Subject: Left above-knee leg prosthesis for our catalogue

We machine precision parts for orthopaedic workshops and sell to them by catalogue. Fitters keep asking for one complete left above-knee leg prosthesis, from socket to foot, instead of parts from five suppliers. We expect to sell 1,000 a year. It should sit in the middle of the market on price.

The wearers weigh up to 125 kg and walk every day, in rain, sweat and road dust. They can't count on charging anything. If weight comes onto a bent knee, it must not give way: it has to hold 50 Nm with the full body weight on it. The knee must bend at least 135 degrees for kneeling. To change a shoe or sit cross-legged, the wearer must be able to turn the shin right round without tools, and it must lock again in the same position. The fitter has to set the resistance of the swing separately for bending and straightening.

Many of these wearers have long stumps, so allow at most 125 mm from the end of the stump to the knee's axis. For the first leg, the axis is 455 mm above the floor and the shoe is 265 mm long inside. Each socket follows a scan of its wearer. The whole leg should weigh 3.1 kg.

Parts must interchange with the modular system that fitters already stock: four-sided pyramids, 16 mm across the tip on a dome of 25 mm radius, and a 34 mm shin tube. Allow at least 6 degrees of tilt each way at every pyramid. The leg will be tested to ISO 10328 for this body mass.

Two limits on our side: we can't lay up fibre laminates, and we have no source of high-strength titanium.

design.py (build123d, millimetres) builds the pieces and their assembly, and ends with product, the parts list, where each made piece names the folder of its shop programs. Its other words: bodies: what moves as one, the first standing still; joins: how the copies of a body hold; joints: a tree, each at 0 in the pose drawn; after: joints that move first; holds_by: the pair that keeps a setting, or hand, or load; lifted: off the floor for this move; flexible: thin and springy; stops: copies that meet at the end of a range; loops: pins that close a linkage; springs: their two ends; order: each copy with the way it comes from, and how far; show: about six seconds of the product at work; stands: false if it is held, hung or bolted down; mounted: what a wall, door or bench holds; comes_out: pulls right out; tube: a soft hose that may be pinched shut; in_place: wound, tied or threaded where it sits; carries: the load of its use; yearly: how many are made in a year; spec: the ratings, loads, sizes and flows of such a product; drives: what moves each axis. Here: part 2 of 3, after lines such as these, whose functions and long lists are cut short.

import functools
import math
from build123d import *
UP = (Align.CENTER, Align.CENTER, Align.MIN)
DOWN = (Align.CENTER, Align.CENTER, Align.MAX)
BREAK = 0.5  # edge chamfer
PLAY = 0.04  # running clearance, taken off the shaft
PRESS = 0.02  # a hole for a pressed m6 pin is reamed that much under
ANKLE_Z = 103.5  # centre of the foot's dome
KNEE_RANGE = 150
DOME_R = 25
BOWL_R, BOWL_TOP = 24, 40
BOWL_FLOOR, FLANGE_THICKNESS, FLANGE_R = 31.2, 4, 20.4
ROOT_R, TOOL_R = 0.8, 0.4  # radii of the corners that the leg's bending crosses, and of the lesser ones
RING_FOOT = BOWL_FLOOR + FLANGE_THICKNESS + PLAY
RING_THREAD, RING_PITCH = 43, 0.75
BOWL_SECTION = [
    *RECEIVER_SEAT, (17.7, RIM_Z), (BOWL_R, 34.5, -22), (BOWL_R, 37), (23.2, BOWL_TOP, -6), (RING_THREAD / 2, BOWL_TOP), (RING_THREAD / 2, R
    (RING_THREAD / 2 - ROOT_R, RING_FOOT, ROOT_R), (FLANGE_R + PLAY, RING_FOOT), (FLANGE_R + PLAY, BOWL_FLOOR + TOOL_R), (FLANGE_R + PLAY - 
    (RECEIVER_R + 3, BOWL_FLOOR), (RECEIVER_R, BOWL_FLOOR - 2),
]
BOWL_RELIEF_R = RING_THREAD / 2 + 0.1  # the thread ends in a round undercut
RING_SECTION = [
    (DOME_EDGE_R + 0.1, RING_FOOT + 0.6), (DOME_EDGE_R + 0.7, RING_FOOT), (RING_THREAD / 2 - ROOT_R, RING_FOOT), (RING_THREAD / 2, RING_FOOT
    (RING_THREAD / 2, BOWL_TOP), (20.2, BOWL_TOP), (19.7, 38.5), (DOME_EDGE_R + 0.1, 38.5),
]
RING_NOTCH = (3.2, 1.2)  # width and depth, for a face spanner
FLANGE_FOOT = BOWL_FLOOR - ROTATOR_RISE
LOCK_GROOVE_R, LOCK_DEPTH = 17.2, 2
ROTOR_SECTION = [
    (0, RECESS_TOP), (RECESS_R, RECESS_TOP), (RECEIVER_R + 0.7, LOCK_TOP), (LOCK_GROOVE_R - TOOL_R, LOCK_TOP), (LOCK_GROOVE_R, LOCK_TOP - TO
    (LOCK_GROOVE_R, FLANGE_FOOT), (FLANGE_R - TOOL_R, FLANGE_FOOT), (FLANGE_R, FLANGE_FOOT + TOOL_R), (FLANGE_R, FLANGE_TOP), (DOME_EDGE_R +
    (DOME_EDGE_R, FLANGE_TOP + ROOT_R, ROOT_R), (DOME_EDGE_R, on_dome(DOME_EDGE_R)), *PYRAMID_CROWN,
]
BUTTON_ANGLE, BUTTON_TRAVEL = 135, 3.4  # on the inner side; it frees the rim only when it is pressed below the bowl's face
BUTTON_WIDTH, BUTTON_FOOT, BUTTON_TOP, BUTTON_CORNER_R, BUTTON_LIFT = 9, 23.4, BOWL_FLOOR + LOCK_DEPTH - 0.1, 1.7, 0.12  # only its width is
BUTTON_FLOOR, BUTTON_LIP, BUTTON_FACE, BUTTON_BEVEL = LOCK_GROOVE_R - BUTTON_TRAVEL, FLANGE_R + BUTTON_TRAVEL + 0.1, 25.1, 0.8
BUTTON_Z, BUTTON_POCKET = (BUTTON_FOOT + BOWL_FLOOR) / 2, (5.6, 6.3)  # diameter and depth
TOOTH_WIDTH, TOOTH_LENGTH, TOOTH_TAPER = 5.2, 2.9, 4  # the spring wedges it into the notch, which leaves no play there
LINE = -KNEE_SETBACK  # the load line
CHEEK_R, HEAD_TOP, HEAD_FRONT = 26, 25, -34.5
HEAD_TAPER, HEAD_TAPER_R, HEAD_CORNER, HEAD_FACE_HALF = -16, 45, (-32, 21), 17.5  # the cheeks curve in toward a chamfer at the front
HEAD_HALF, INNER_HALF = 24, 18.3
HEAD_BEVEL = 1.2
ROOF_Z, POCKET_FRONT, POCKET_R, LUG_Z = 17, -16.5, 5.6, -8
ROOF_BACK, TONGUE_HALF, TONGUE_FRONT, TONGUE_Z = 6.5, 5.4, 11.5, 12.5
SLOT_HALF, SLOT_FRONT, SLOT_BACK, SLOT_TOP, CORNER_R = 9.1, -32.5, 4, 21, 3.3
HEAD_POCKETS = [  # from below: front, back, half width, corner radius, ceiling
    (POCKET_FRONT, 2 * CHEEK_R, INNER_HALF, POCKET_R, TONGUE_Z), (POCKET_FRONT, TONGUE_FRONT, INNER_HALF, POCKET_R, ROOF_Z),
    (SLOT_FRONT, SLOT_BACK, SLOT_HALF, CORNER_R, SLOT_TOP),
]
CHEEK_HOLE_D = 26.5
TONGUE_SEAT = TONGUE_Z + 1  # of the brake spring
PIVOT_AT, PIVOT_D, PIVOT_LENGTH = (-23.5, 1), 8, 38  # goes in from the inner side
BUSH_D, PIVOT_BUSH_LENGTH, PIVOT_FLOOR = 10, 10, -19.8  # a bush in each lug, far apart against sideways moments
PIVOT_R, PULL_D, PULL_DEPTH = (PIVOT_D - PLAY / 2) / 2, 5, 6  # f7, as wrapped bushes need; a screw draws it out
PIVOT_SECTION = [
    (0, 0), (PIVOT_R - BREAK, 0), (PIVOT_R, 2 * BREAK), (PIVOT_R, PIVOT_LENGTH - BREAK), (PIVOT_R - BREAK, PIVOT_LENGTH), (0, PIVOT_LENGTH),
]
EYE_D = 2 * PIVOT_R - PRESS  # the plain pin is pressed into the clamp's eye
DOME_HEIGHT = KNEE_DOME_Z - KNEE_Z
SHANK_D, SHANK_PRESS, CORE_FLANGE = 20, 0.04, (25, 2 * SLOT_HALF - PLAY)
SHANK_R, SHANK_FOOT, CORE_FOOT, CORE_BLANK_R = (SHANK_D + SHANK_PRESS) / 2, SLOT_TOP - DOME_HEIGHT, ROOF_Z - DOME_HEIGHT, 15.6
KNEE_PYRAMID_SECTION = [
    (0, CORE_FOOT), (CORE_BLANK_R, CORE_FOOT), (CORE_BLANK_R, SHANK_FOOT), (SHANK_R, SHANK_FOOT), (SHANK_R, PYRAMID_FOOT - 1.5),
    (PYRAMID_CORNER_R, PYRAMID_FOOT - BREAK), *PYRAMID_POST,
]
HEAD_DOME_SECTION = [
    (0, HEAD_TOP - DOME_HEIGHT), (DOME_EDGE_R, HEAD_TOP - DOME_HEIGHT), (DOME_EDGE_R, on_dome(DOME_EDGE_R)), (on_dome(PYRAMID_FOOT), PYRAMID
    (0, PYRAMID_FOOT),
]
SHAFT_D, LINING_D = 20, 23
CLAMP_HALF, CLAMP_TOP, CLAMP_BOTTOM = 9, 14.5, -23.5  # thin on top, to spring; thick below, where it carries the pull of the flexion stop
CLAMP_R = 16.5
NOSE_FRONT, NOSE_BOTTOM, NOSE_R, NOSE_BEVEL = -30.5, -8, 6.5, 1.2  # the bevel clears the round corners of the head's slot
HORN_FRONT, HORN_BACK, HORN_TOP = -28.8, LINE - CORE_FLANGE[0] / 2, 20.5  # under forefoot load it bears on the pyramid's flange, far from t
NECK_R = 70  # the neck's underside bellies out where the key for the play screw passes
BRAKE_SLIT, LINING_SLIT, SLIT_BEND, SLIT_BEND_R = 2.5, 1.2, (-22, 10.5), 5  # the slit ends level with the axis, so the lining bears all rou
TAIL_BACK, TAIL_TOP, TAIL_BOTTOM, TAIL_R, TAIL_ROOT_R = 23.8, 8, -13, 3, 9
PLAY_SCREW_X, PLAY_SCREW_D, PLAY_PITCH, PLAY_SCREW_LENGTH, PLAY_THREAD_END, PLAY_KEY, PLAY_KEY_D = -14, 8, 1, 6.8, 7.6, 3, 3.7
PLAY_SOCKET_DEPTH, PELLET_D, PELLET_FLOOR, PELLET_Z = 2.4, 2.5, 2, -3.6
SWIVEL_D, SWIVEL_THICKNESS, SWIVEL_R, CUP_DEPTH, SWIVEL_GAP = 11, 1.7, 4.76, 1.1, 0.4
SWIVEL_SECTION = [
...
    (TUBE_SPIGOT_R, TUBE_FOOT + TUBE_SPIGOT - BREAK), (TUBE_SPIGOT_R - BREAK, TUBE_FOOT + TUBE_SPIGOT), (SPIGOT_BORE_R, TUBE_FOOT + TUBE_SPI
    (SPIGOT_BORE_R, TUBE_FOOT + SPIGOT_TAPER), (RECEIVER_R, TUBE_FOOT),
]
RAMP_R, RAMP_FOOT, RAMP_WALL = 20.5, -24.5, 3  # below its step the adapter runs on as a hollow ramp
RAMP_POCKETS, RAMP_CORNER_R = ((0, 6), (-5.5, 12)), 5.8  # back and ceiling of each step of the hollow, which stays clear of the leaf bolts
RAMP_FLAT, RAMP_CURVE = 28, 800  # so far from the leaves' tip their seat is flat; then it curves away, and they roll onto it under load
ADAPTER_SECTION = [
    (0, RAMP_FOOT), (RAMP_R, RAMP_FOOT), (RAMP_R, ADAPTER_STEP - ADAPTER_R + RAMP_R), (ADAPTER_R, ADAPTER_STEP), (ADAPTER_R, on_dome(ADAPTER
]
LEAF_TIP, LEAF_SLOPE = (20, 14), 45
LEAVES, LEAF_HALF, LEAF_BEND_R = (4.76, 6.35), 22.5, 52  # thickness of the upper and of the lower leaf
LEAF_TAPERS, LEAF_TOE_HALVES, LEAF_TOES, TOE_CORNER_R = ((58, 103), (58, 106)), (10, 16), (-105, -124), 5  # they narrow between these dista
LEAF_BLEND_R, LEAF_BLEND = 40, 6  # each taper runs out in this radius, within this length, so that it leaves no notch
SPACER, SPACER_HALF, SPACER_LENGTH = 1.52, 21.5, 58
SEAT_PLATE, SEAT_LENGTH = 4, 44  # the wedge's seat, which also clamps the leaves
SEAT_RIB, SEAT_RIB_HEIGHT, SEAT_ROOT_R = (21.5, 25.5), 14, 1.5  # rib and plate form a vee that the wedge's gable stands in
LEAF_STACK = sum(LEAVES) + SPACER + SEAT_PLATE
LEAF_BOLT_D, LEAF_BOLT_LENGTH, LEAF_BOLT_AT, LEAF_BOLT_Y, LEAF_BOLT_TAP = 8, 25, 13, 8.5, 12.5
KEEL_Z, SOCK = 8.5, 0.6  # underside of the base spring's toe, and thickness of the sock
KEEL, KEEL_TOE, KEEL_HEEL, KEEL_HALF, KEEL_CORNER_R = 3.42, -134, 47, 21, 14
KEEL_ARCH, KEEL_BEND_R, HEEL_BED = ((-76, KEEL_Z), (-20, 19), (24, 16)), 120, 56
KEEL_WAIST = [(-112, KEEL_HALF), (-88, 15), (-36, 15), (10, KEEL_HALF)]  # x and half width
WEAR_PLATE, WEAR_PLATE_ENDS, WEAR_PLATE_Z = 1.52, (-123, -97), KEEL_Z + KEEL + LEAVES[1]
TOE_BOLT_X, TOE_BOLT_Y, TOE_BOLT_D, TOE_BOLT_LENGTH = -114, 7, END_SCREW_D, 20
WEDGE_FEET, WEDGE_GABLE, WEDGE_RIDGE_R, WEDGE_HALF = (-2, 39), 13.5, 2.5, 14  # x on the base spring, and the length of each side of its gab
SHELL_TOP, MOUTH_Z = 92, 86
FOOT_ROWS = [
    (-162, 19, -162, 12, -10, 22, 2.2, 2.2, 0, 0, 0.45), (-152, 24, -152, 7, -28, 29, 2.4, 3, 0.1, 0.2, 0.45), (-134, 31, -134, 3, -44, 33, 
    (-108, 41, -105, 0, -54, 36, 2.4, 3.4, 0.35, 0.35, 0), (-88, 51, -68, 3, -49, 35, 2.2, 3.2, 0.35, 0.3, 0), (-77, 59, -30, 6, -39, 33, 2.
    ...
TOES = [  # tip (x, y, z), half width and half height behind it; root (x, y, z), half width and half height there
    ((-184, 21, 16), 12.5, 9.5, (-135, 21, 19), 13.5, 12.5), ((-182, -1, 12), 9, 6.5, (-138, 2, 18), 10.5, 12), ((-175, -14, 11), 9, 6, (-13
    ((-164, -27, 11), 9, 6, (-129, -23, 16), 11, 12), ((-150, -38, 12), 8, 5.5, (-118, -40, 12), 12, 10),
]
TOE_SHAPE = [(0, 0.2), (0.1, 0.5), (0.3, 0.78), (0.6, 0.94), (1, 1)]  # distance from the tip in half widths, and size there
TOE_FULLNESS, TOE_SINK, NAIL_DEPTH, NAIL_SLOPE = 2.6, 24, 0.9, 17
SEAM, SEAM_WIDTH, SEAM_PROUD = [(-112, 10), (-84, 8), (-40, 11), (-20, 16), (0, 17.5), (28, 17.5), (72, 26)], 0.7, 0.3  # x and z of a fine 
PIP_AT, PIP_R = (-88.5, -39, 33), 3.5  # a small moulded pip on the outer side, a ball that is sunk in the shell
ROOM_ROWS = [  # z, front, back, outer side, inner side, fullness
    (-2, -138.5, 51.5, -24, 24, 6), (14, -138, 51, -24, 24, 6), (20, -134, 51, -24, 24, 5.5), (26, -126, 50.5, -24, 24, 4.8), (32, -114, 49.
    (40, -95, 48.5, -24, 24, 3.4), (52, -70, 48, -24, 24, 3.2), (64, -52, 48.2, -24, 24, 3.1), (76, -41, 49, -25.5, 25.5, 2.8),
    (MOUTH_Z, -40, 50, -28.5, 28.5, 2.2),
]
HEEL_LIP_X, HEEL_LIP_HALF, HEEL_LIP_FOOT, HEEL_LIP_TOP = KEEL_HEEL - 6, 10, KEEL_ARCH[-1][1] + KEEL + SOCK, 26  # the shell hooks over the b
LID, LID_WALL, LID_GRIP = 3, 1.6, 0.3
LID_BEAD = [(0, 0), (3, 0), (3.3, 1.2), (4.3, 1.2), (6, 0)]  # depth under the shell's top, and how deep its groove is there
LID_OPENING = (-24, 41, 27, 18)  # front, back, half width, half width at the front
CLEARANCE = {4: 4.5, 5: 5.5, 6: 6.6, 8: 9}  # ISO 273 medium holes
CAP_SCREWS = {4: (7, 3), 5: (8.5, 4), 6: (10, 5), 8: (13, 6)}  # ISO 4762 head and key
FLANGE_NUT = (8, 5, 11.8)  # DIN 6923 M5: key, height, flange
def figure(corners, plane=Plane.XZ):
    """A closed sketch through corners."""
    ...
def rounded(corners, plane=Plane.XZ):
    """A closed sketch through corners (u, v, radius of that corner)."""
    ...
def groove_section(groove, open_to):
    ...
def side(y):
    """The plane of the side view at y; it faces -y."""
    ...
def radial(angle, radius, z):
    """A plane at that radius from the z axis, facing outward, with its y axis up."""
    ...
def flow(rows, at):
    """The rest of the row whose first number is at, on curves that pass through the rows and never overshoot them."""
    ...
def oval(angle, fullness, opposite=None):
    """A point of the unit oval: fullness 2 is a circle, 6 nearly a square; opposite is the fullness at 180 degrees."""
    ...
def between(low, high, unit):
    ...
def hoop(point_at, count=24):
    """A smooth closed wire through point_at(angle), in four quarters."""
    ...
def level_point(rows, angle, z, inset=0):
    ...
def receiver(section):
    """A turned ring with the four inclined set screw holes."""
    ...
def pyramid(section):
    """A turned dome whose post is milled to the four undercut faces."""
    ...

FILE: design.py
def lock_wedge(plane, start, end):
    """The tapered tooth between two radii, seen from above; the notch is the same, but longer."""
    first, last = (TOOTH_WIDTH / 2 - (r - LOCK_GROOVE_R) * math.tan(math.radians(TOOTH_TAPER)) for r in (start, end))
    return figure([(start, -first), (end, -last), (end, last), (start, first)], plane)


def lock_notch():
    return lock_wedge(Plane.XY.offset(FLANGE_FOOT).rotated((0, 0, BUTTON_ANGLE)), LOCK_GROOVE_R - 2, BOWL_R)


def button_outline(plane, play=0, lift=0):
    """The window in the bowl, or with play and lift the button, seen from outside."""
    half = BUTTON_WIDTH / 2 - play
    return milled_pocket(-half, half, BUTTON_FOOT + lift, BUTTON_TOP - play, BUTTON_CORNER_R, plane)


def make_rotator_pyramid():
    with BuildPart() as part:
        add(pyramid(ROTOR_SECTION))
        extrude(lock_notch(), amount=LOCK_DEPTH, dir=(0, 0, 1), mode=Mode.SUBTRACT)
    return part.part


def bowl_relief():
    """It leaves the ring's seat on a radius and runs out into the thread at 45 degrees."""
    corner = BOWL_RELIEF_R + ROOT_R * math.sqrt(2)
    return rounded([(FLANGE_R, RING_FOOT, 0), (corner, RING_FOOT, ROOT_R), (FLANGE_R, RING_FOOT + corner - FLANGE_R, 0)])


def make_rotator_bowl():
    with BuildPart() as bowl:
        add(receiver(BOWL_SECTION))
        revolve(bowl_relief(), Axis.Z, mode=Mode.SUBTRACT)
        window = radial(BUTTON_ANGLE, BUTTON_FLOOR, 0)
        extrude(button_outline(window), amount=BOWL_R, dir=window.z_dir, mode=Mode.SUBTRACT)
    return bowl.part


def make_rotator_ring():
    with BuildPart() as ring:
        revolve(figure(RING_SECTION), Axis.Z)
        with Locations((0, 0, BOWL_TOP)):
            Box(2 * RING_THREAD, *RING_NOTCH, align=DOWN, mode=Mode.SUBTRACT)
    return ring.part


def make_button():
    """A steel slide that is button and bolt in one; it points along x, at its radius and height in the bowl."""
    d, depth = BUTTON_POCKET
    shoulder = Plane.XY.offset(BOWL_FLOOR - PLAY)
    with BuildPart() as button:
        extrude(button_outline(radial(0, LOCK_GROOVE_R, 0), PLAY / 2, BUTTON_LIFT), amount=BUTTON_FACE - LOCK_GROOVE_R, dir=(1, 0, 0))
        chamfer(button.faces().sort_by(Axis.X)[-1].edges(), BUTTON_BEVEL)
        with BuildSketch(shoulder):
            Rectangle(2 * BUTTON_LIP, 2 * BUTTON_WIDTH)
            add(lock_wedge(Plane.XY, LOCK_GROOVE_R - 1, LOCK_GROOVE_R + TOOTH_LENGTH), mode=Mode.SUBTRACT)
        extrude(amount=BUTTON_WIDTH, mode=Mode.SUBTRACT)
        with Locations(radial(0, LOCK_GROOVE_R, BUTTON_Z)):
            Cylinder(d / 2, depth, align=UP, mode=Mode.SUBTRACT)
    return button.part


def core_flange():
    length, width = CORE_FLANGE
    return milled_pocket(-length / 2, length / 2, -width / 2, width / 2, 1, Plane.XY.offset(CORE_FOOT))


def make_knee_pyramid():
    with BuildPart() as part:
        add(pyramid(KNEE_PYRAMID_SECTION))
        with BuildSketch(Plane.XY.offset(CORE_FOOT)):
            Circle(DOME_R)
            add(Pos(0, 0, -CORE_FOOT) * core_flange(), mode=Mode.SUBTRACT)
        extrude(amount=SHANK_FOOT - CORE_FOOT, mode=Mode.SUBTRACT)
    return part.part


def chin(radius):
    """Where the head's lower front slope, moved out to that radius, runs into the arc about the knee axis."""
    turn = math.pi + math.acos(CHEEK_R / -HEAD_FRONT)
    return radius * math.cos(turn), radius * math.sin(turn)


def chin_at(radius, z):
    x, low = chin(radius)
    return x - (z - low) * low / x, z


def head_outline():
    crown = math.sqrt(CHEEK_R**2 - HEAD_TOP**2)
    return figure([(HEAD_FRONT, 0), (HEAD_FRONT, HEAD_TOP), (crown, HEAD_TOP), (0, -CHEEK_R, CHEEK_R), (*chin(CHEEK_R), CHEEK_R)])


def head_plan():
    x, y = HEAD_CORNER
    inner = [(HEAD_FRONT, HEAD_FACE_HALF), (x, y), (HEAD_TAPER, HEAD_HALF, HEAD_TAPER_R), (2 * CHEEK_R, HEAD_HALF)]
    outer = [(2 * CHEEK_R, -HEAD_HALF), (HEAD_TAPER, -HEAD_HALF), (x, -y, HEAD_TAPER_R), (HEAD_FRONT, -HEAD_FACE_HALF)]
    return figure([*inner, *outer], Plane.XY)


def milled_pocket(start, end, low, high, radius, plane):
    return rounded([(u, v, radius) for u, v in ((start, low), (end, low), (end, high), (start, high))], plane)


def make_knee_head():
    beyond = 2 * CHEEK_R
    below = Plane.XY.offset(-CHEEK_R)
    with BuildPart() as bevelled:
        extrude(Pos(0, 0, HEAD_TOP) * head_plan(), amount=2 * beyond, dir=(0, 0, -1))
        chamfer(bevelled.faces().sort_by(Axis.Z)[-1].edges(), HEAD_BEVEL)
    with BuildPart() as head:
        extrude(head_outline(), amount=HEAD_HALF, both=True)
        add(bevelled.part, mode=Mode.INTERSECT)
        with Locations((LINE, 0, DOME_HEIGHT)):
            add(Solid.revolve(figure(HEAD_DOME_SECTION).face(), 360, Axis.Z))
        with Locations((0, 0, LUG_Z)):
            Box(2 * beyond, 2 * INNER_HALF, CHEEK_R, align=DOWN, mode=Mode.SUBTRACT)
        for front, back, half, radius, ceiling in HEAD_POCKETS:
            extrude(milled_pocket(front, back, -half, half, radius, below), amount=CHEEK_R + ceiling, dir=(0, 0, 1), mode=Mode.SUBTRACT)
        for low, high in ((TONGUE_HALF, INNER_HALF), (-INNER_HALF, -TONGUE_HALF)):
            extrude(milled_pocket(ROOF_BACK, beyond, low, high, CORNER_R, Plane.XY), amount=CHEEK_R, dir=(0, 0, 1), mode=Mode.SUBTRACT)
        with Locations((LINE, 0, TONGUE_Z)):
            Cylinder(SHANK_D / 2, CHEEK_R, align=UP, mode=Mode.SUBTRACT)
        with Locations(Plane.XZ):
            Cylinder(CHEEK_HOLE_D / 2, beyond, mode=Mode.SUBTRACT)
            with Locations(CRANK_AT):
                Cylinder(PIN_THREAD / 2, beyond, mode=Mode.SUBTRACT)
        with Locations(side(-HEAD_HALF), side(HEAD_HALF)):
            with Locations(CRANK_AT):
                Cylinder(PIN_HEAD_D / 2 + 0.25, 2 * PIN_HEAD, mode=Mode.SUBTRACT)
        with Locations(side(PIVOT_FLOOR)):
            with Locations(PIVOT_AT):
                Cylinder(BUSH_D / 2, beyond, align=DOWN, mode=Mode.SUBTRACT)
        with Locations((BRAKE_SPRING_X, 0, TONGUE_SEAT)):
            Cylinder(BRAKE_SPRING_BORE / 2, CHEEK_R, align=DOWN, mode=Mode.SUBTRACT)
    return head.part


def make_brake_pivot():
    with BuildPart() as pivot:
        revolve(figure(PIVOT_SECTION), Axis.Z)
        with Locations((0, 0, PIVOT_LENGTH)):
            Cylinder(PULL_D / 2, PULL_DEPTH, align=DOWN, mode=Mode.SUBTRACT)
            Cylinder(PULL_D / 2 - 0.4, PULL_DEPTH + 2, align=DOWN, mode=Mode.SUBTRACT)
    return pivot.part


def nose_front(z):
    """The leaning front of the clamp's nose and horn at a height."""
    return NOSE_FRONT + (HORN_FRONT - NOSE_FRONT) * (z - NOSE_BOTTOM - NOSE_R) / (HORN_TOP - NOSE_BOTTOM - NOSE_R), z


def neck_ends():
    """The neck's underside is one arc round the nose and the ring: where it touches each."""
    nose, ring = Vector(NOSE_FRONT + NOSE_R, NOSE_BOTTOM + NOSE_R), Vector(0, CLAMP_BOTTOM + CLAMP_R)
    apart, to_nose, to_ring = (ring - nose).length, NECK_R - NOSE_R, NECK_R - CLAMP_R
    turn = math.degrees(math.acos((apart**2 + to_nose**2 - to_ring**2) / (2 * apart * to_nose)))
    centre = nose + (ring - nose).normalized().rotate(Axis.Z, turn) * to_nose
    return [tuple(centre + (spot - centre).normalized() * NECK_R)[:2] for spot in (nose, ring)]


def clamp_outline():
    on_nose, on_ring = neck_ends()
    top = [(0, 0), (0, CLAMP_TOP), (HORN_BACK, CLAMP_TOP), (HORN_BACK, HORN_TOP), nose_front(HORN_TOP)]
    with BuildSketch(Plane.XZ) as outline:
        with Locations((0, (CLAMP_TOP + CLAMP_BOTTOM) / 2)):
            SlotOverall(CLAMP_TOP - CLAMP_BOTTOM, 2 * CLAMP_R, rotation=90)
        add(figure([*top, nose_front(NOSE_BOTTOM + NOSE_R), (*on_nose, -NOSE_R), (*on_ring, -NECK_R)], Plane.XY))
        Polygon((0, TAIL_BOTTOM), (TAIL_BACK, TAIL_BOTTOM), (TAIL_BACK, TAIL_TOP), (0, TAIL_TOP), align=None)
        nearest = lambda *spots: [outline.vertices().sort_by_distance((x, z, 0))[0] for x, z in spots]
        fillet(nearest((CLAMP_R / 2, TAIL_BOTTOM), (CLAMP_R / 2, TAIL_TOP)), TAIL_ROOT_R)
        fillet(nearest((TAIL_BACK, TAIL_TOP), (TAIL_BACK, TAIL_BOTTOM)), TAIL_R)
    return outline.sketch


def clamp_slit():
    """It parts the jaw from the horn and the pivot's eye."""
    (x, z), behind_horn = SLIT_BEND, HORN_BACK + BRAKE_SLIT / 2
    mouth = (-LINING_D / 2 + 0.4 * (-LINING_D / 2 - x), -0.4 * z)
    with BuildSketch(Plane.XZ) as slit:
        with BuildLine():
            FilletPolyline((behind_horn, HORN_TOP + BRAKE_SLIT), (behind_horn, CLAMP_TOP), SLIT_BEND, mouth, radius=SLIT_BEND_R)
            offset(amount=BRAKE_SLIT / 2)
        make_face()
    return slit.sketch

def make_brake_clamp():
    with BuildPart() as clamp:
        extrude(clamp_outline(), amount=CLAMP_HALF, both=True)
        with Locations(Plane.XZ):
            Cylinder(LINING_D / 2, 2 * CLAMP_HALF, mode=Mode.SUBTRACT)
            with Locations(PIVOT_AT):
                Cylinder(EYE_D / 2, 2 * CLAMP_HALF, mode=Mode.SUBTRACT)
        extrude(clamp_slit(), amount=CLAMP_HALF, both=True, mode=Mode.SUBTRACT)
        (low_x, low), (high_x, high) = nose_front(CLAMP_BOTTOM), nose_front(CHEEK_R)
        for way in (-1, 1):
            with BuildSketch(Plane((low_x, way * CLAMP_HALF, low), (0, 1, 0), (high_x - low_x, 0, high - low))):
                RegularPolygon(NOSE_BEVEL, 4)
            extrude(amount=high - low, mode=Mode.SUBTRACT)
        with Locations((PLAY_SCREW_X, 0, PLAY_THREAD_END)):
            Cylinder(PLAY_SCREW_D / 2, CLAMP_R, align=UP, mode=Mode.SUBTRACT)
            Cylinder((PLAY_SCREW_D - PLAY_PITCH) / 2, 3 * PLAY_PITCH, mode=Mode.SUBTRACT)
            Cylinder(PLAY_KEY_D / 2, 2 * CLAMP_R, align=DOWN, mode=Mode.SUBTRACT)
        with Locations((BRAKE_SPRING_X, 0, ADJUSTER_THREAD_END)):
            Cylinder(ADJUSTER_D / 2, CLAMP_R, align=DOWN, mode=Mode.SUBTRACT)
            Cylinder(BRAKE_SPRING_BORE / 2, CLAMP_R, align=UP, mode=Mode.SUBTRACT)
        with Locations((BRAKE_SPRING_X, 0, TAIL_BOTTOM)):
            Cylinder(ADJUSTER_MOUTH_D / 2, CLAMP_R, align=DOWN, mode=Mode.SUBTRACT)
        Cylinder((LINING_PIN_D - PRESS) / 2, 2 * CLAMP_R, align=DOWN, mode=Mode.SUBTRACT)
    return clamp.part


def make_play_screw():
    """Its cup is at z = 0; a key reaches it from below, through the clamp's neck."""
    with BuildPart() as screw:
        revolve(figure(PLAY_SCREW_SECTION), Axis.Z)
        with Locations((0, 0, SWIVEL_R - CUP_DEPTH)):
            Sphere(SWIVEL_R, mode=Mode.SUBTRACT)
        extrude(hex_socket(-PLAY_SCREW_LENGTH, PLAY_KEY), amount=PLAY_SOCKET_DEPTH, mode=Mode.SUBTRACT)
        with Locations((0, 0, -PLAY_SCREW_LENGTH)):
            Cylinder(PLAY_KEY / 2, PLAY_SOCKET_DEPTH + 0.8, align=UP, mode=Mode.SUBTRACT)  # chip room
        with Locations(radial(90, PELLET_FLOOR, PELLET_Z)):
            Cylinder(PELLET_D / 2, PLAY_SCREW_D, align=UP, mode=Mode.SUBTRACT)
    return screw.part


def make_lock_pellet():
    with BuildPart() as pellet:
        Cylinder(PELLET_R, PELLET_LENGTH, align=UP)
    return pellet.part


def make_pressure_pad():
    with BuildPart() as pad:
        revolve(figure(SWIVEL_SECTION), Axis.Z)
    return pad.part


def make_brake_bush():
    """Lies along z; its y axis points up in the knee."""
    with BuildPart() as bush:
        revolve(figure(LINING_SECTION), Axis.Z)
        Box(LINING_D, LINING_SLIT, 2 * CLAMP_HALF, align=(Align.MAX, Align.CENTER, Align.CENTER), mode=Mode.SUBTRACT)
        with Locations(Plane.XZ):
            Cylinder(LINING_PIN_D / 2, LINING_D, align=UP, mode=Mode.SUBTRACT)
    return bush.part


def make_knee_shaft():
    with BuildPart() as shaft:
        revolve(figure(SHAFT_SECTION), Axis.Z)
        with BuildSketch(Plane.YZ.offset(KEY_FLOOR)):
            with Locations((0, SHAFT_HALF), (0, -SHAFT_HALF)):
                SlotCenterToCenter(2 * KEY_LENGTH, KEYWAY, rotation=90)
        extrude(amount=KEY, mode=Mode.SUBTRACT)
    return shaft.part


def make_axis_cap():
    with BuildPart() as cap:
        revolve(figure(AXIS_CAP_SECTION), Axis.Z)
    return cap.part


def make_strut():
    with BuildPart() as strut:
        with BuildSketch():
            SlotCenterToCenter(STRUT_LENGTH, STRUT_WIDTH)
            with GridLocations(STRUT_LENGTH, 0, 2, 1):
                Circle(EYE_BUSH_D / 2, mode=Mode.SUBTRACT)
        extrude(amount=STRUT_THICKNESS)
    return strut.part


def hex_socket(top, key):
    with BuildSketch(Plane.XY.offset(top)) as socket:
        RegularPolygon(key / 2, 6, major_radius=False)
    return socket.sketch


def make_eye_bush():
    with BuildPart() as bush:
        revolve(figure(EYE_BUSH_SECTION), Axis.Z)
    return bush.part


def socket_head_pin(section):
    with BuildPart() as pin:
        revolve(figure(section), Axis.Z)
        revolve(groove_section(PIN_RELIEF, PIN_HEAD_D), Axis.Z, mode=Mode.SUBTRACT)
        extrude(hex_socket(0, PIN_KEY), amount=-PIN_SOCKET_DEPTH, mode=Mode.SUBTRACT)
        Cylinder(PIN_KEY / 2, PIN_SOCKET_DEPTH + 1, align=DOWN, mode=Mode.SUBTRACT)  # chip room
    return pin.part


def make_strut_pin():
    return socket_head_pin(STRUT_PIN_SECTION)


def make_wrist_plug():
    return socket_head_pin(WRIST_PLUG_SECTION)


def make_crosshead():
    with BuildPart() as crosshead:
        revolve(figure(CROSSHEAD_SECTION), Axis.Z)
        Cylinder(ROD_THREAD / 2, 4 * CROSSHEAD_R, mode=Mode.SUBTRACT)
        with Locations(Plane.XZ):
            Cylinder(STRUT_EYE / 2, 4 * CROSSHEAD_R, mode=Mode.SUBTRACT)
    return crosshead.part


def make_guide_shoe():
    with BuildPart() as shoe:
        revolve(figure(SHOE_SECTION), Axis.Z)
        with Locations(Plane.XZ):
            Cylinder(STRUT_EYE / 2 + 0.05, 4 * SHOE_R, mode=Mode.SUBTRACT)
    return shoe.part


def make_wrist_pin():
    with BuildPart() as pin:
        revolve(figure(WRIST_SECTION), Axis.Z)
    return pin.part


def make_piston_rod():
    with BuildPart() as rod:
        revolve(figure(ROD_SECTION), Axis.Z)
        revolve(groove_section(ROD_RELIEF, ROD_D), Axis.Z, mode=Mode.SUBTRACT)
        Cylinder(ROD_SCREW_D / 2, ROD_TAP, align=UP, mode=Mode.SUBTRACT)
        Cylinder(ROD_SCREW_D / 2 - 0.4, ROD_TAP + 2.5, align=UP, mode=Mode.SUBTRACT)
    return rod.part


def make_piston():
    with BuildPart() as piston:
        revolve(figure(PISTON_SECTION), Axis.Z)
        for groove in (PISTON_GROOVE, BAND_GROOVE):
            revolve(groove_section(groove, BORE_R), Axis.Z, mode=Mode.SUBTRACT)
    return piston.part


def throttle_ways(z, vent_to):
    """Orifice, threaded throat and vent of one throttle, and the pocket for the grub screw that holds its plug."""
    with BuildPart() as ways:
        with Locations(radial(0, ORIFICE_R, z)):
            Cylinder((NEEDLE_THREAD - FINE_PITCH) / 2, BORE_R, align=UP)
            Cylinder(ORIFICE_D / 2, ORIFICE_R - ORIFICE_END, align=DOWN)
        with Locations(radial(0, THROAT_THREAD_R, z)):
            Cylinder(NEEDLE_THREAD / 2, BORE_R, align=UP)
        with Locations((VENT_R, 0, z)):
            Cylinder(VENT_D / 2, abs(vent_to - z), align=UP if vent_to > z else DOWN)
        with Locations(radial(90, GRUB_TIP, z)):
            Cylinder(GRUB_D / 2 + 0.05, BORE_R, align=UP)
    return ways.part


def inlet_ways():
    """Thread, ball pocket and port of one inlet valve, down from z = 0."""
    with BuildPart() as ways:
        Cylinder(INLET_THREAD / 2, INLET_TAP, align=DOWN)
        Cylinder(INLET_D / 2, INLET_DEPTH, align=DOWN)
        Cylinder(INLET_PORT_D / 2, INLET_LENGTH, align=DOWN)
    return ways.part


def make_cylinder_cap():
    with BuildPart() as cap:
        revolve(figure(COVER_SECTION), Axis.Z)
        revolve(groove_section(COVER_GROOVE, BORE_R), Axis.Z, mode=Mode.SUBTRACT)
        revolve(groove_section(ROD_SEAL_GROOVE, 0), Axis.Z, mode=Mode.SUBTRACT)
        add(throttle_ways(COVER_PORT, 0), mode=Mode.SUBTRACT)
        with Locations((PORT_R, 0, COVER_PORT + 1)):
            Cylinder(VENT_D / 2, COVER_THICKNESS, align=DOWN, mode=Mode.SUBTRACT)
        revolve(groove_section((PLENUM_RS[0], -PLENUM_DEPTH, PLENUM_DEPTH), PLENUM_RS[1]), Axis.Z, mode=Mode.SUBTRACT)
        with Locations((-INLET_R, 0, -PLENUM_DEPTH)):
            add(inlet_ways(), mode=Mode.SUBTRACT)
    return cap.part


def make_air_filter():
    """Fills the foot of the guide up to the windows, so that water runs off and grit stays out of the valves."""
    with BuildPart() as felt:
        Cylinder(FILTER_D / 2, FILTER_THICKNESS, align=UP)
        Hole(FILTER_BORE / 2)
    return felt.part


def make_cylinder_base():
    with BuildPart() as base:
        revolve(figure(BASE_SECTION), Axis.Z)
        revolve(groove_section(BASE_GROOVE, BORE_R), Axis.Z, mode=Mode.SUBTRACT)
        add(throttle_ways(BASE_PORT, -BASE_LENGTH), mode=Mode.SUBTRACT)
        with Locations(Pos(0, 0, -BASE_LENGTH) * Rot(180, 0, 0)):
            add(inlet_ways(), mode=Mode.SUBTRACT)
    return base.part


def make_needle():
    with BuildPart() as needle:
        revolve(figure(NEEDLE_SECTION), Axis.Z)
        for groove in (NEEDLE_RELIEF, NEEDLE_GROOVE):
            revolve(groove_section(groove, NEEDLE_WELL_D), Axis.Z, mode=Mode.SUBTRACT)
        extrude(hex_socket(NEEDLE_LENGTH, NEEDLE_KEY), amount=-NEEDLE_SOCKET_DEPTH, mode=Mode.SUBTRACT)
        with Locations((0, 0, NEEDLE_LENGTH)):
            Cylinder(NEEDLE_KEY / 2, NEEDLE_SOCKET_DEPTH + 1, align=DOWN, mode=Mode.SUBTRACT)  # chip room
    return needle.part


def make_valve_seat():
    with BuildPart() as seat:
        revolve(figure(SEAT_SECTION), Axis.Z)
        revolve(groove_section(SEAT_RELIEF, SEAT_HEAD_D), Axis.Z, mode=Mode.SUBTRACT)
        with Locations((0, 0, SEAT_HEAD)):
            Box(2 * SEAT_HEAD_D, SEAT_SLOT, SEAT_SLOT, align=DOWN, mode=Mode.SUBTRACT)
    return seat.part


def coil(spring):
    wire, outer, _, _, fitted = spring
    with BuildPart() as sleeve:
        Cylinder(outer / 2, fitted, align=UP)
        Cylinder(outer / 2 - wire, fitted, align=UP, mode=Mode.SUBTRACT)
    return sleeve.part


def make_inlet_spring():
    return coil(INLET_SPRING)


def make_button_spring():
    return coil(BUTTON_SPRING)


def make_brake_spring():
    return coil(BRAKE_SPRING)


def make_return_spring():
    return coil(RETURN_SPRING)


def body_girth(z, proud=0):
    """A section of the knee body; both halves lean in from the parting by the forging's draft."""
    front, back, half, front_fullness, back_fullness = flow(BODY_ROWS, z)
    lean = math.tan(math.radians(DRAFT)) * half * min(1, back_fullness - 2)
    spots = [oval(180 * k / 20, back_fullness, front_fullness) for k in range(21)]
    points = [Vector(between(front - proud + lean * s, back + proud - lean * s, c), (half + proud) * s, z) for c, s in spots]
    edge = Edge.make_spline(points, parameters=list(range(len(points))))
    return Wire([edge, edge.mirror(Plane.XZ)])


def drafted(corners, half):
    """A forged boss: the outline (x, z, radius), given at the parting, narrows toward both dies."""
    with BuildPart() as boss:
        extrude(rounded(corners), amount=half, both=True, taper=DRAFT)
    return boss.part


@functools.cache
def body_forging():
    foot, top = BODY_ROWS[0][0], BODY_ROWS[-1][0]
    lug_back, lug_top, lug_shoulder, lug_half = CLAMP_LUG
    narrow, wide = TAB_HALVES
    reach = 2 * HEAD_HALF
    tabs = [
        (-reach, foot - 8, 0), (reach, foot - 8, 0), (reach, COLLAR_TOP, 0), (TAB_X + wide, COLLAR_TOP, 5), (TAB_X + narrow, TAB_TOP, 5),
        (TAB_X - narrow, TAB_TOP, 5), (TAB_X - wide, COLLAR_TOP, 5), (-reach, COLLAR_TOP, 0),
    ]
    with BuildPart() as collar:
        add(Solid.make_loft([body_girth(between(foot, TAB_TOP + 4, k / 4), COLLAR_PROUD) for k in range(-4, 5)]))
        add(drafted(tabs, HEAD_HALF + COLLAR_PROUD), mode=Mode.INTERSECT)
    with BuildPart() as forging:
        add(Solid.make_loft([body_girth(between(COLLAR_TOP - 10, top, k / 7)) for k in range(-7, 8)]))
        add(collar.part)
        add(drafted([(0, BODY_END, 0), (lug_back, BODY_END, 5), (lug_back, lug_shoulder, 5), (lug_back - 8, lug_top, 0), (0, lug_top, 0)], lug_half))
        add(drafted([(0, lug_shoulder, 0), (BOSS_BACKS[1], lug_shoulder, 0), (BOSS_BACKS[0], BOSS_TOP, 2), (0, BOSS_TOP + 4, 0)], BOSS_HALF))
    return forging.part


def brow_at(z, inset=0):
    (x0, z0), (x1, z1) = BROW
    return x0 + inset + (z - z0) * (x1 - x0) / (z1 - z0), z


def flexion_stop(x):
    """A point of the slope on which the back of the head's roof lands when the knee is fully bent."""
    bent = math.radians(KNEE_RANGE)
    return x, (x * math.cos(bent) - ROOF_BACK) / math.sin(bent)


def extension_stop(x):
    """A point of the face on which the lugs of the head land when the pad has given way."""
    past = math.radians(STOP_ANGLE)
    return x, LUG_Z / math.cos(past) + x * math.tan(past)


def ear_outline():
    """What stays of the top of the body between the cheeks, seen from the side."""
    peak, foot = brow_at(PEAK_Z, PAD_SKIN), chin(SHOULDER_R)
    valley = extension_stop(peak[0] + (foot[0] - peak[0]) * (extension_stop(FORK_FLOOR)[1] - PEAK_Z) / (foot[1] - PEAK_Z))
    with BuildSketch(Plane.XZ) as outline:
        Circle(EAR_R)
        back = [(STEM_BACK, WINDOW_TOP), flexion_stop(STEM_BACK), flexion_stop(-EAR_R / 2)]
        Polygon(*back, (-EAR_R, 0), extension_stop(-EAR_R), valley, peak, brow_at(WINDOW_TOP, PAD_SKIN), align=None)
        for x, z in (extension_stop(-EAR_R), valley, (0, -EAR_R)):
            fillet(outline.vertices().sort_by_distance((x, z, 0))[0], STOP_R)
    return outline.sketch


def shoulder_outline():
    """The room that the cheeks of the head turn in."""
    reach = 2 * CHEEK_R
    return figure([(-reach, PEAK_Z), brow_at(PEAK_Z, PAD_SKIN), chin(SHOULDER_R), (SHOULDER_R, 0, -SHOULDER_R), (SHOULDER_R, reach), (-reach, reach)])


def back_pocket(floor, outer, inner, bottom, top):
    return milled_pocket(outer, inner, bottom, top, POCKET_R, Plane.YZ.offset(floor))


def pad_seat():
    return milled_pocket(-2 * CHEEK_R, PAD_SEAT_BACK, -PAD_HALVES[1], PAD_HALVES[1], CORNER_R, Plane.XY.offset(LEDGE_Z))


def make_knee_body():
    reach = 2 * CHEEK_R
    behind_stop = shoulder_outline() & figure([(STOP_BACK, -reach), (reach, -reach), (reach, reach), (STOP_BACK, reach)])
    with BuildPart() as above:
        extrude(shoulder_outline(), amount=reach, both=True)
        extrude(figure([brow_at(WINDOW_TOP, PAD_SKIN), brow_at(PEAK_Z, PAD_SKIN), (-reach, PEAK_Z), (-reach, WINDOW_TOP)]), amount=reach, both=True)
        extrude(ear_outline(), amount=reach, both=True, mode=Mode.SUBTRACT)
    with BuildPart() as body:
        add(body_forging())
        with Locations((LINE, 0, BODY_END)):
            Box(2 * reach, 2 * reach, reach, align=DOWN, mode=Mode.SUBTRACT)
        add(above.part, mode=Mode.SUBTRACT)
        for way in (-1, 1):
            extrude(Pos(0, way * STOP_HALF, 0) * shoulder_outline(), amount=reach, dir=(0, way, 0), mode=Mode.SUBTRACT)
            extrude(Pos(0, way * EAR_OUTER, 0) * behind_stop, amount=reach, dir=(0, way, 0), mode=Mode.SUBTRACT)
            with Locations((UNDERCUT_AT[0], way * (EAR_OUTER + INNER_HALF) / 2, UNDERCUT_AT[1])):
                Cylinder(UNDERCUT_D / 2, INNER_HALF - EAR_OUTER, rotation=(90, 0, 0), mode=Mode.SUBTRACT)
        extrude(pad_seat(), amount=reach, dir=(0, 0, 1), mode=Mode.SUBTRACT)
        with Locations(side(PLUG_TOP - PIN_HEAD)):
            with Locations((LINE, CROSSHEAD_Z)):
                Cylinder(PIN_HEAD_D / 2 + 0.25, reach, align=DOWN, mode=Mode.SUBTRACT)
                Cylinder(PIN_THREAD / 2, PLUG_TOP - EAR_OUTER, align=UP, mode=Mode.SUBTRACT)
        for pocket in BODY_POCKETS:
            extrude(back_pocket(*pocket), amount=reach, dir=(1, 0, 0), mode=Mode.SUBTRACT)
        with Locations(Plane.XZ):
            Cylinder(SHAFT_D / 2, reach, align=UP, mode=Mode.SUBTRACT)
            Cylinder(INNER_EAR_D / 2, reach, align=DOWN, mode=Mode.SUBTRACT)
            with Locations(Rot(0, 0, KEY_ANGLE)):
                Box(KEY_TOP, KEYWAY, reach, align=(Align.MIN, Align.CENTER, Align.CENTER), mode=Mode.SUBTRACT)
                with Locations((KEY_TOP, 0)):
                    Cylinder(KEY / 2, 2 * INNER_HALF, mode=Mode.SUBTRACT)
        bores = [
            (0, BODY_END), (TUBE_D / 2 + BREAK, BODY_END), (TUBE_D / 2 + PLAY / 2, BODY_END + BREAK), (TUBE_D / 2 + PLAY / 2, TUBE_SEAT), (ENTRY_R + 0.3, TUBE_SEAT),
            (ENTRY_R, TUBE_SEAT + 0.3), (ENTRY_R, ENTRY_TOP), (BORE_R, ENTRY_TOP + ENTRY_STEP), (BORE_R, COVER_TOP), (FILTER_SEAT_D / 2, COVER_TOP),
            (FILTER_SEAT_D / 2, COVER_TOP + FILTER_THICKNESS), (GUIDE_R, COVER_TOP + FILTER_THICKNESS), (GUIDE_R, GUIDE_TOP), (GUIDE_DRILL / 2, GUIDE_TOP),
            (GUIDE_DRILL / 2, GUIDE_TOP + 1), (0, GUIDE_TOP + 1),
        ]
        add(Pos(LINE, 0, 0) * Solid.revolve(figure(bores).face(), 360, Axis.Z), mode=Mode.SUBTRACT)
        for z, lead_r in zip((COVER_TOP + COVER_PORT, BASE_TOP + BASE_PORT), WELL_LEAD_RS):
            with Locations(Pos(LINE, 0, 0) * radial(0, lead_r, z).location):
                Cone(NEEDLE_WELL_D / 2, WELL_MOUTH_R, WELL_LEAD, align=UP, mode=Mode.SUBTRACT)
            with Locations(Pos(LINE, 0, 0) * radial(0, NEEDLE_WELL_R, z).location):
                Cylinder(NEEDLE_WELL_D / 2, reach, align=UP, mode=Mode.SUBTRACT)
                Cylinder(CLEARANCE[NEEDLE_THREAD] / 2, NEEDLE_WELL_R, align=DOWN, mode=Mode.SUBTRACT)
            with Locations(Pos(LINE, 0, 0) * radial(90, 0, z).location):
                Cylinder(GRUB_D / 2, reach, align=UP, mode=Mode.SUBTRACT)
        with BuildSketch(Plane.XZ):
            with Locations((SLIT_SAW_AT[0], SLIT_SAW_AT[1] - reach / 2)):
                SlotCenterToCenter(reach, SLIT_SAW_D, rotation=90)
        extrude(amount=CLAMP_SLIT / 2, both=True, mode=Mode.SUBTRACT)
        with Locations(side(-CLAMP_SEAT)):
            with Locations(CLAMP_AT):
                Cylinder(CAP_SCREWS[CLAMP_SCREW_D][0] / 2 + 0.25, reach, align=UP, mode=Mode.SUBTRACT)
                Cylinder(CLEARANCE[CLAMP_SCREW_D] / 2, CLAMP_SEAT, align=DOWN, mode=Mode.SUBTRACT)
                Cylinder(CLAMP_SCREW_D / 2, reach, align=DOWN, mode=Mode.SUBTRACT)
    return body.part

def make_extension_pad():
    """Caps the front wall of the body between its side walls, and meets the head at full extension."""
    low, high = PAD_HALVES[0], PAD_HALVES[1] - 0.1
    hem = BROW[0][1] + 1
    apex = BROW[1][1]
    ribs = [corner for z in reversed(PAD_RIBS) for corner in (brow_at(z + PAD_RIB), (brow_at(z)[0] + 0.1, z + PAD_RIB), brow_at(z))]
    outline = [
        brow_at(hem), brow_at(hem, PAD_SKIN), brow_at(LEDGE_Z, PAD_SKIN), (PAD_BACK, LEDGE_Z), (PAD_BACK, LUG_Z), chin_at(CHEEK_R, LUG_Z),
        chin_at(CHEEK_R, apex), (brow_at(apex)[0] - BREAK, apex), *ribs,
    ]
    with BuildPart() as pad:
        extrude(figure(outline), amount=high, both=True)
        plan = [(BROW[0][0], -low, 0), (brow_at(LEDGE_Z)[0] + 3, -high, 0), (0, -high, 0), (0, high, 0), (brow_at(LEDGE_Z)[0] + 3, high, 0), (BROW[0][0], low, 0)]
        extrude(rounded(plan, Plane.XY), amount=CHEEK_R, both=True, mode=Mode.INTERSECT)
        extrude(milled_pocket(FORK_FLOOR, 0, -EAR_INNER, EAR_INNER, 1, Plane.XY), amount=CHEEK_R, both=True, mode=Mode.SUBTRACT)
    return pad.part


def make_shin_tube():
    with BuildPart() as tube:
        with BuildSketch():
            Circle(TUBE_D / 2)
            Circle(TUBE_D / 2 - TUBE_WALL, mode=Mode.SUBTRACT)
        extrude(amount=TUBE_LENGTH)
    return tube.part


def make_tube_receiver():
    return receiver(TUBE_RECEIVER_SECTION)


def leaf_plane(depth=0, height=0):
    """The adapter's sloping face, or a plane depth below it: x runs down the slope from the leaves' tip, z into the adapter."""
    slope = math.radians(LEAF_SLOPE)
    return Plane((LEAF_TIP[0], 0, LEAF_TIP[1] + height), (-math.cos(slope), 0, -math.sin(slope)), (-math.sin(slope), 0, math.cos(slope))).offset(-depth)


LEAF_BOLTS = [(LEAF_BOLT_AT, way * LEAF_BOLT_Y) for way in (-1, 1)]
TOE_BOLTS = [(TOE_BOLT_X, way * TOE_BOLT_Y) for way in (-1, 1)]


def ramp_lift(along):
    """How far the adapter's face has left the unloaded leaf, so far from its tip."""
    return RAMP_CURVE - math.sqrt(RAMP_CURVE**2 - max(along - RAMP_FLAT, 0) ** 2)


def ramp_pocket(back):
    """The hollow of the adapter ahead of an x, seen from below."""
    with BuildSketch(Plane.XY.offset(RAMP_FOOT)) as pocket:
        Circle(RAMP_R - RAMP_WALL)
        with Locations((back, 0)):
            Rectangle(2 * RAMP_R, 2 * RAMP_R, align=(Align.MIN, Align.CENTER), mode=Mode.SUBTRACT)
        fillet(pocket.vertices(), RAMP_CORNER_R)
    return pocket.sketch


def make_foot_adapter():
    end = 2 * SPACER_LENGTH
    corners = [(-end, 0), (RAMP_FLAT, 0), (end, ramp_lift(end), RAMP_CURVE), (end, -end), (-end, -end)]
    beyond = [(leaf_plane(-lift).from_local_coords((along, 0)), arc) for along, lift, *arc in corners]
    with BuildPart() as adapter:
        add(pyramid(ADAPTER_SECTION))
        extrude(figure([(point.X, point.Z, *arc) for point, arc in beyond]), amount=DOME_R, both=True, mode=Mode.SUBTRACT)
        with Locations(leaf_plane()):
            with Locations(LEAF_BOLTS):
                Cylinder(LEAF_BOLT_D / 2, LEAF_BOLT_TAP, align=UP, mode=Mode.SUBTRACT)
                Cylinder(LEAF_BOLT_D / 2 - 0.6, LEAF_BOLT_TAP + 2.5, align=UP, mode=Mode.SUBTRACT)
        for back, ceiling in RAMP_POCKETS:
            extrude(ramp_pocket(back), amount=ceiling - RAMP_FOOT, mode=Mode.SUBTRACT)
    return adapter.part


def leaf_layout(layer):
    """Leaf 0 is the upper one: its depth under the adapter, the height of its top at the toes, and the x where these two faces cross."""
    depth, top = ((0, WEAR_PLATE_Z + WEAR_PLATE + LEAVES[0]), (LEAVES[0] + SPACER, WEAR_PLATE_Z))[layer]
    tip = leaf_plane(depth, ANKLE_Z).origin
    return depth, top, tip.X - (tip.Z - top) / math.tan(math.radians(LEAF_SLOPE))


def leaf_plan(layer, plane, length=None):
    """The outline of a leaf from its tip to the end of its taper, or on to the toe at that length."""
    half, (wide, narrow) = LEAF_TOE_HALVES[layer], LEAF_TAPERS[layer]
    end = (length, half, TOE_CORNER_R) if length else (narrow + LEAF_BLEND, half, 0)
    edge = [(0, LEAF_HALF, LEAF_HALF - 1), (wide, LEAF_HALF, 0), (narrow, half, LEAF_BLEND_R), end]
    return rounded([*((u, -v, radius) for u, v, radius in edge), *reversed(edge)], plane)


def forefoot_leaf(layer):
    depth, top, corner = leaf_layout(layer)
    thickness, toe, half = LEAVES[layer], LEAF_TOES[layer], LEAF_TOE_HALVES[layer]
    upper, lower = leaf_plane(depth, ANKLE_Z), leaf_plane(depth + thickness, ANKLE_Z)
    start, under = (plane.from_local_coords((LEAF_TAPERS[layer][0], 0)) for plane in (upper, lower))
    profile = [
        (toe, top, 0), (toe, top - thickness, 0), (corner + thickness * math.tan(math.radians(LEAF_SLOPE / 2)), top - thickness, LEAF_BEND_R + thickness),
        (under.X, under.Z, 0), (start.X, start.Z, 0), (corner, top, LEAF_BEND_R),
    ]
    with BuildPart() as leaf:
        extrude(rounded(profile), amount=half, both=True)
        fillet(leaf.edges().filter_by(Axis.Z).group_by(Axis.X)[0], TOE_CORNER_R)
        extrude(upper * leaf_plan(layer, Plane.XY), amount=thickness, dir=-upper.z_dir)
        with Locations(upper):
            with Locations(LEAF_BOLTS):
                Cylinder(CLEARANCE[LEAF_BOLT_D] / 2, thickness, align=DOWN, mode=Mode.SUBTRACT)
        if toe < TOE_BOLT_X:
            with Locations([(x, y, top) for x, y in TOE_BOLTS]):
                Cylinder(CLEARANCE[TOE_BOLT_D] / 2, thickness, align=DOWN, mode=Mode.SUBTRACT)
    return leaf.part


def make_upper_leaf():
    return forefoot_leaf(0)


def make_lower_leaf():
    return forefoot_leaf(1)


def spacer_outline(length=SPACER_LENGTH):
    start = LEAF_HALF - SPACER_HALF
    return rounded([(start, -SPACER_HALF, SPACER_HALF - 1), (length, -SPACER_HALF, 4), (length, SPACER_HALF, 4), (start, SPACER_HALF, SPACER_HALF - 1)], Plane.XY)


def make_leaf_spacer():
    with BuildPart() as spacer:
        extrude(spacer_outline(), amount=SPACER)
        with Locations(LEAF_BOLTS):
            Hole(CLEARANCE[LEAF_BOLT_D] / 2)
    return spacer.part


def make_wedge_seat():
    back, front = SEAT_RIB
    profile = [
        (0, SEAT_PLATE, 0), (0, 0, 0), (back, 0, SEAT_ROOT_R), (back, -SEAT_RIB_HEIGHT, 0), (front, -SEAT_RIB_HEIGHT, 0), (front, 0, SEAT_ROOT_R),
        (SPACER_LENGTH, 0, 0), (SPACER_LENGTH, SEAT_PLATE, 0),
    ]
    with BuildPart() as seat:
        extrude(rounded(profile), amount=LEAF_HALF, both=True)
        extrude(spacer_outline(SEAT_LENGTH), amount=2 * SEAT_RIB_HEIGHT, both=True, mode=Mode.INTERSECT)
        with Locations(LEAF_BOLTS):
            Hole(CLEARANCE[LEAF_BOLT_D] / 2)
    return seat.part


def wear_plate_outline():
    return milled_pocket(*WEAR_PLATE_ENDS, -LEAF_TOE_HALVES[1] + BREAK, LEAF_TOE_HALVES[1] - BREAK, TOE_CORNER_R, Plane.XY)


def make_wear_plate():
    with BuildPart() as plate:
        extrude(wear_plate_outline(), amount=WEAR_PLATE)
        with Locations(TOE_BOLTS):
            Hole(CLEARANCE[TOE_BOLT_D] / 2)
    return plate.part


def keel_turns():
    """The corners of the base spring's underside, each with the heading before it and the angle by which it turns upward there."""
    headings = [0, *(math.degrees(math.atan2(b[1] - a[1], b[0] - a[0])) for a, b in zip(KEEL_ARCH, KEEL_ARCH[1:])), 0]
    return [(x, z, before, after - before) for (x, z), before, after in zip(KEEL_ARCH, headings, headings[1:])]


def keel_profile():
    lower = [(x, z, KEEL_BEND_R + KEEL * (turn > 0)) for x, z, _, turn in keel_turns()]
    upper = []
    for x, z, heading, turn in keel_turns():
        middle, reach = math.radians(heading + turn / 2), KEEL / math.cos(math.radians(turn / 2))
        upper.append((x - reach * math.sin(middle), z + reach * math.cos(middle), KEEL_BEND_R + KEEL * (turn < 0)))
    heel = KEEL_ARCH[-1][1]
    return rounded([(KEEL_TOE, KEEL_Z, 0), *lower, (KEEL_HEEL, heel, 0), (KEEL_HEEL, heel + KEEL, 0), *reversed(upper), (KEEL_TOE, KEEL_Z + KEEL, 0)])


def keel_plan(unrolled=lambda x: x):
    edge = [(KEEL_TOE, KEEL_HALF, KEEL_CORNER_R), *((x, half, 2 * KEEL_HALF) for x, half in KEEL_WAIST), (KEEL_HEEL, KEEL_HALF, KEEL_CORNER_R)]
    return rounded([*((unrolled(x), -half, radius) for x, half, radius in edge), *((unrolled(x), half, radius) for x, half, radius in reversed(edge))], Plane.XY)


def make_base_spring():
    with BuildPart() as keel:
        extrude(keel_profile(), amount=2 * KEEL_HALF, both=True)
        extrude(keel_plan(), amount=ANKLE_Z, both=True, mode=Mode.INTERSECT)
        with Locations(Plane((0, 0, KEEL_Z), (1, 0, 0), (0, 0, -1))):
            with Locations(TOE_BOLTS):
                CounterSinkHole(CLEARANCE[TOE_BOLT_D] / 2, END_SCREW_HEAD / 2, counter_sink_angle=90)
    return keel.part


def make_heel_wedge():
    """Solid rubber of 90 Shore A; it leads the heel's load straight up into the vee of its seat, and leaves it when the forefoot bends."""
    spots = ((WEDGE_GABLE, 0), (0, 0), (0, WEDGE_GABLE))
    back, ridge, front = (leaf_plane(LEAF_STACK + depth, ANKLE_Z).from_local_coords((SEAT_RIB[1] + along, 0)) for depth, along in spots)
    sole = KEEL_ARCH[1][1]
    with BuildPart() as wedge:
        with BuildSketch(Plane.XZ):
            add(rounded([(WEDGE_FEET[0], sole, 0), (WEDGE_FEET[1], sole, 0), (back.X, back.Z, 0), (ridge.X, ridge.Z, WEDGE_RIDGE_R), (front.X, front.Z, 0)], Plane.XY))
            add(Plane.XZ.to_local_coords(keel_profile()), mode=Mode.SUBTRACT)
        extrude(amount=WEDGE_HALF, both=True)
    return wedge.part


def foot_girth(row):
    top_x, top_z, sole_x, sole_z, outer, inner, above, below, sink, crest, slant = row

    def point_at(angle):
        c, s = oval(angle + 180, above, below)
        c, s = c - sink * (1 - c * c), s + crest * (1 - s * s) * (1 + c) / 2
        y = between(outer, inner, s)
        return between(sole_x, top_x, c) - slant * y, y, between(sole_z, top_z, c)

    return hoop(point_at, 32)


def toe(tip, half_width, half_height, root, root_width, root_height):
    """A toe that thickens toward its root and then sinks into the foot, with the bed of its nail."""
    line = Vector(root) - Vector(tip)
    along = Plane(tip, line.normalized(), line.cross(Vector(0, 0, 1)).cross(line).normalized())
    rows = [(0, half_width, half_height), (line.length, root_width, root_height), (line.length + TOE_SINK, 0.8 * root_width, 0.8 * root_height)]
    stations = [half_width * k for k, _ in TOE_SHAPE] + [between(half_width, rows[-1][0], k / 4 - 1) for k in range(1, 9)]

    def girth(x):
        wide, high = (size * flow(TOE_SHAPE, min(x / half_width, 1))[0] for size in flow(rows, x))
        return hoop(lambda angle: along.from_local_coords((x, wide * oval(angle, TOE_FULLNESS)[0], high * oval(angle, TOE_FULLNESS)[1])), 16)

    with BuildPart() as part:
        add(Solid.make_loft([girth(x) for x in stations]))
        with BuildSketch(Plane(along.location * Pos(0.7 * half_width, 0, half_height - NAIL_DEPTH) * Rot(0, -NAIL_SLOPE, 0))):
            Ellipse(0.72 * half_width, 0.6 * half_width)
        extrude(amount=half_height, mode=Mode.SUBTRACT)
    return part.part


def foot_loft(proud=0):
    """The foot without its toes; with proud, that much larger at the heel and at both sides."""
    rows = [(k, top_x, top_z, sole_x + proud, sole_z, outer - proud, inner + proud, *form) for k, (top_x, top_z, sole_x, sole_z, outer, inner, *form) in enumerate(FOOT_ROWS)]
    return Solid.make_loft([foot_girth(flow(rows, k / 2)) for k in range(2 * len(rows) - 1)])


@functools.cache
def foot_form():
    with BuildPart() as foot:
        extrude(figure([*SEAM, *((x, z + SEAM_WIDTH) for x, z in reversed(SEAM))]), amount=SHELL_TOP, both=True)
        add(foot_loft(SEAM_PROUD), mode=Mode.INTERSECT)
        add(foot_loft())
        for row in TOES:
            add(toe(*row))
        with Locations(PIP_AT):
            Sphere(PIP_R, rotation=(0, 90, 0))
    return foot.part


@functools.cache
def foot_room(inset=0):
    """The hollow of the shell, from the sole up to the mouth."""
    levels = [between(ROOM_ROWS[0][0], ROOM_ROWS[-1][0], k / 8 - 1) for k in range(17)]
    return Solid.make_loft([hoop(lambda angle: level_point(ROOM_ROWS, angle, z, inset), 64) for z in levels])


def keel_bed(inset=0):
    """What lies under the sock; it carries the toe and the heel of the base spring."""
    front, _, back = ((x, z - SOCK + inset) for x, z in KEEL_ARCH)
    below = 2 * ROOM_ROWS[0][0]
    with BuildPart() as bed:
        profile = [(2 * KEEL_TOE, front[1]), front, (back[0] - HEEL_BED, back[1]), (2 * KEEL_HEEL, back[1]), (2 * KEEL_HEEL, below), (2 * KEEL_TOE, below)]
        extrude(figure(profile), amount=2 * KEEL_HALF, both=True)
    return bed.part


def heel_lip(grow=0):
    """Reaches from the back of the hollow over the base spring's heel."""
    front, foot, top, back = HEEL_LIP_X - grow, HEEL_LIP_FOOT - grow, HEEL_LIP_TOP + grow, 2 * KEEL_HEEL
    with BuildPart() as lip:
        extrude(figure([(front, foot), (back, foot), (back, top + back - front), (front, top)]), amount=HEEL_LIP_HALF + grow, both=True)
    return lip.part


def mouth(z, inset=0):
    """The opening of the shell at a height; it widens upward by one degree."""
    flare = (z - MOUTH_Z) * math.tan(math.radians(1))
    return Face(hoop(lambda angle: level_point(ROOM_ROWS, angle, MOUTH_Z, inset - flare) + Vector(0, 0, z - MOUTH_Z), 64))


def mouth_room():
    """The opening of the shell, with the groove for the cap's bead."""
    with BuildPart() as room:
        loft([mouth(SHELL_TOP + 1), *(mouth(SHELL_TOP - depth, -out) for depth, out in LID_BEAD[1:])], ruled=True)
    return room.part


def make_foot_shell():
    with BuildPart() as shell:
        add(foot_form())
        add(foot_room() - heel_lip(), mode=Mode.SUBTRACT)
        add(mouth_room(), mode=Mode.SUBTRACT)
    return shell.part


def make_sole():  # bonded in where the mould's core leaves
    with BuildPart() as sole:
        add(foot_room())
        add(keel_bed(), mode=Mode.INTERSECT)
        add(foot_form(), mode=Mode.INTERSECT)
    return sole.part


def make_sock():
    with BuildPart() as sock:
        add(foot_room() - keel_bed() - heel_lip())
        add(foot_room(SOCK) - keel_bed(SOCK) - heel_lip(SOCK), mode=Mode.SUBTRACT)
    return sock.part


def lid_opening(z, grow=0):
    front, back, half, front_half = LID_OPENING
    corners = [
        (front - grow, -front_half - grow, 4), (0, -half - grow - 1, 30), (back + grow, -half - grow, 24), (back + grow, half + grow, 24),
        (0, half + grow + 1, 30), (front - grow, front_half + grow, 4),
    ]
    return rounded(corners, Plane.XY.offset(z))


def make_shell_cap():
    with BuildPart() as cap:
        top_x, _, heel_x, _, outer, inner, *form = FOOT_ROWS[-1]
        loft([Face(foot_girth((top_x + k, SHELL_TOP + z, heel_x - k, SHELL_TOP + z, outer + k, inner - k, *form))) for z, k in ((0, 0), (LID, 0.05))])
        *bead, (end, _) = LID_BEAD
        loft([*(mouth(SHELL_TOP - depth, -out - LID_GRIP) for depth, out in bead), mouth(SHELL_TOP - end + 0.3, 0.2)], ruled=True)
        loft([mouth(SHELL_TOP, LID_WALL), mouth(SHELL_TOP - end, LID_WALL - 0.3)], mode=Mode.SUBTRACT)
        extrude(lid_opening(SHELL_TOP), amount=LID, mode=Mode.SUBTRACT)
    return cap.part


# Bought parts


def shank(d, top, length):
    lead = min(0.6, 0.12 * d)
    return [(0, -length), (d / 2 - lead, -length), (d / 2, lead - length), (d / 2, top)]


def make_set_screw(d, length):
    with BuildPart() as screw:
        revolve(figure([*shank(d, 0, length), (0, 0)]), Axis.Z)
        extrude(hex_socket(0, d / 2), amount=-0.39 * length, mode=Mode.SUBTRACT)
    return screw.part


def make_cap_screw(d, length):
    head, key = CAP_SCREWS[d]
    with BuildPart() as screw:
        revolve(figure([*shank(d, 0, length), (head / 2, 0), (head / 2, 0.9 * d), (0.45 * head, d), (0, d)]), Axis.Z)
        extrude(hex_socket(d, key), amount=-0.55 * d, mode=Mode.SUBTRACT)
    return screw.part


def make_countersunk_screw(length):
    d = END_SCREW_D
    with BuildPart() as screw:
        revolve(figure([*shank(d, (d - END_SCREW_HEAD) / 2, length), (END_SCREW_HEAD / 2, 0), (0, 0)]), Axis.Z)
        extrude(hex_socket(0, 3), amount=-2.2, mode=Mode.SUBTRACT)
    return screw.part


def make_flange_nut():
    key, height, flange = FLANGE_NUT
    with BuildPart() as nut:
        extrude(hex_socket(0, key), amount=height)
        revolve(figure([(0, 0), (flange / 2, 0), (flange / 2, 1), (key / 2, 1.8), (0, 1.8)]), Axis.Z)
        Cylinder(TOE_BOLT_D / 2, height, align=UP, mode=Mode.SUBTRACT)
    return nut.part


def make_dowel(d, length):
    with BuildPart() as pin:
        Cylinder(d / 2, length, align=UP)
        chamfer(pin.edges().filter_by(GeomType.CIRCLE), 0.1 * d)
    return pin.part


def make_wrapped_bush(length):
    with BuildPart() as bush:
        Cylinder(BUSH_D / 2, length, align=UP)
        Cylinder(PIVOT_D / 2, length, align=UP, mode=Mode.SUBTRACT)
        chamfer(bush.edges().filter_by(GeomType.CIRCLE), 0.2)
    return bush.part


def make_guide_ring():
    with BuildPart() as ring:
        Cylinder(BAND_GROOVE[0] + BAND_THICKNESS, BAND_WIDTH)
        Cylinder(BAND_GROOVE[0], BAND_WIDTH, mode=Mode.SUBTRACT)
        Box(BORE_R + 1, 1, BAND_WIDTH, align=(Align.MIN, Align.CENTER, Align.CENTER), rotation=(0, 0, 90), mode=Mode.SUBTRACT)
    return ring.part


def make_shim_ring():
    with BuildPart() as ring:
        Cylinder(WASHER_D / 2, WASHER_THICKNESS, align=UP)
        Cylinder(SHAFT_D / 2 + 0.03, WASHER_THICKNESS, align=UP, mode=Mode.SUBTRACT)
    return ring.part


def make_key():
    with BuildPart() as key:
        Box(KEY, KEY, KEY_LENGTH, align=(Align.MIN, Align.CENTER, Align.CENTER))
        chamfer(key.edges().filter_by(Axis.Z), 0.3)
    return key.part


def make_o_ring(bore, cord):
    with BuildPart() as ring:
        Torus((bore + cord) / 2, cord / 2)
    return ring.part


def make_ball():
    with BuildPart() as ball:
        Sphere(BALL_D / 2)
    return ball.part
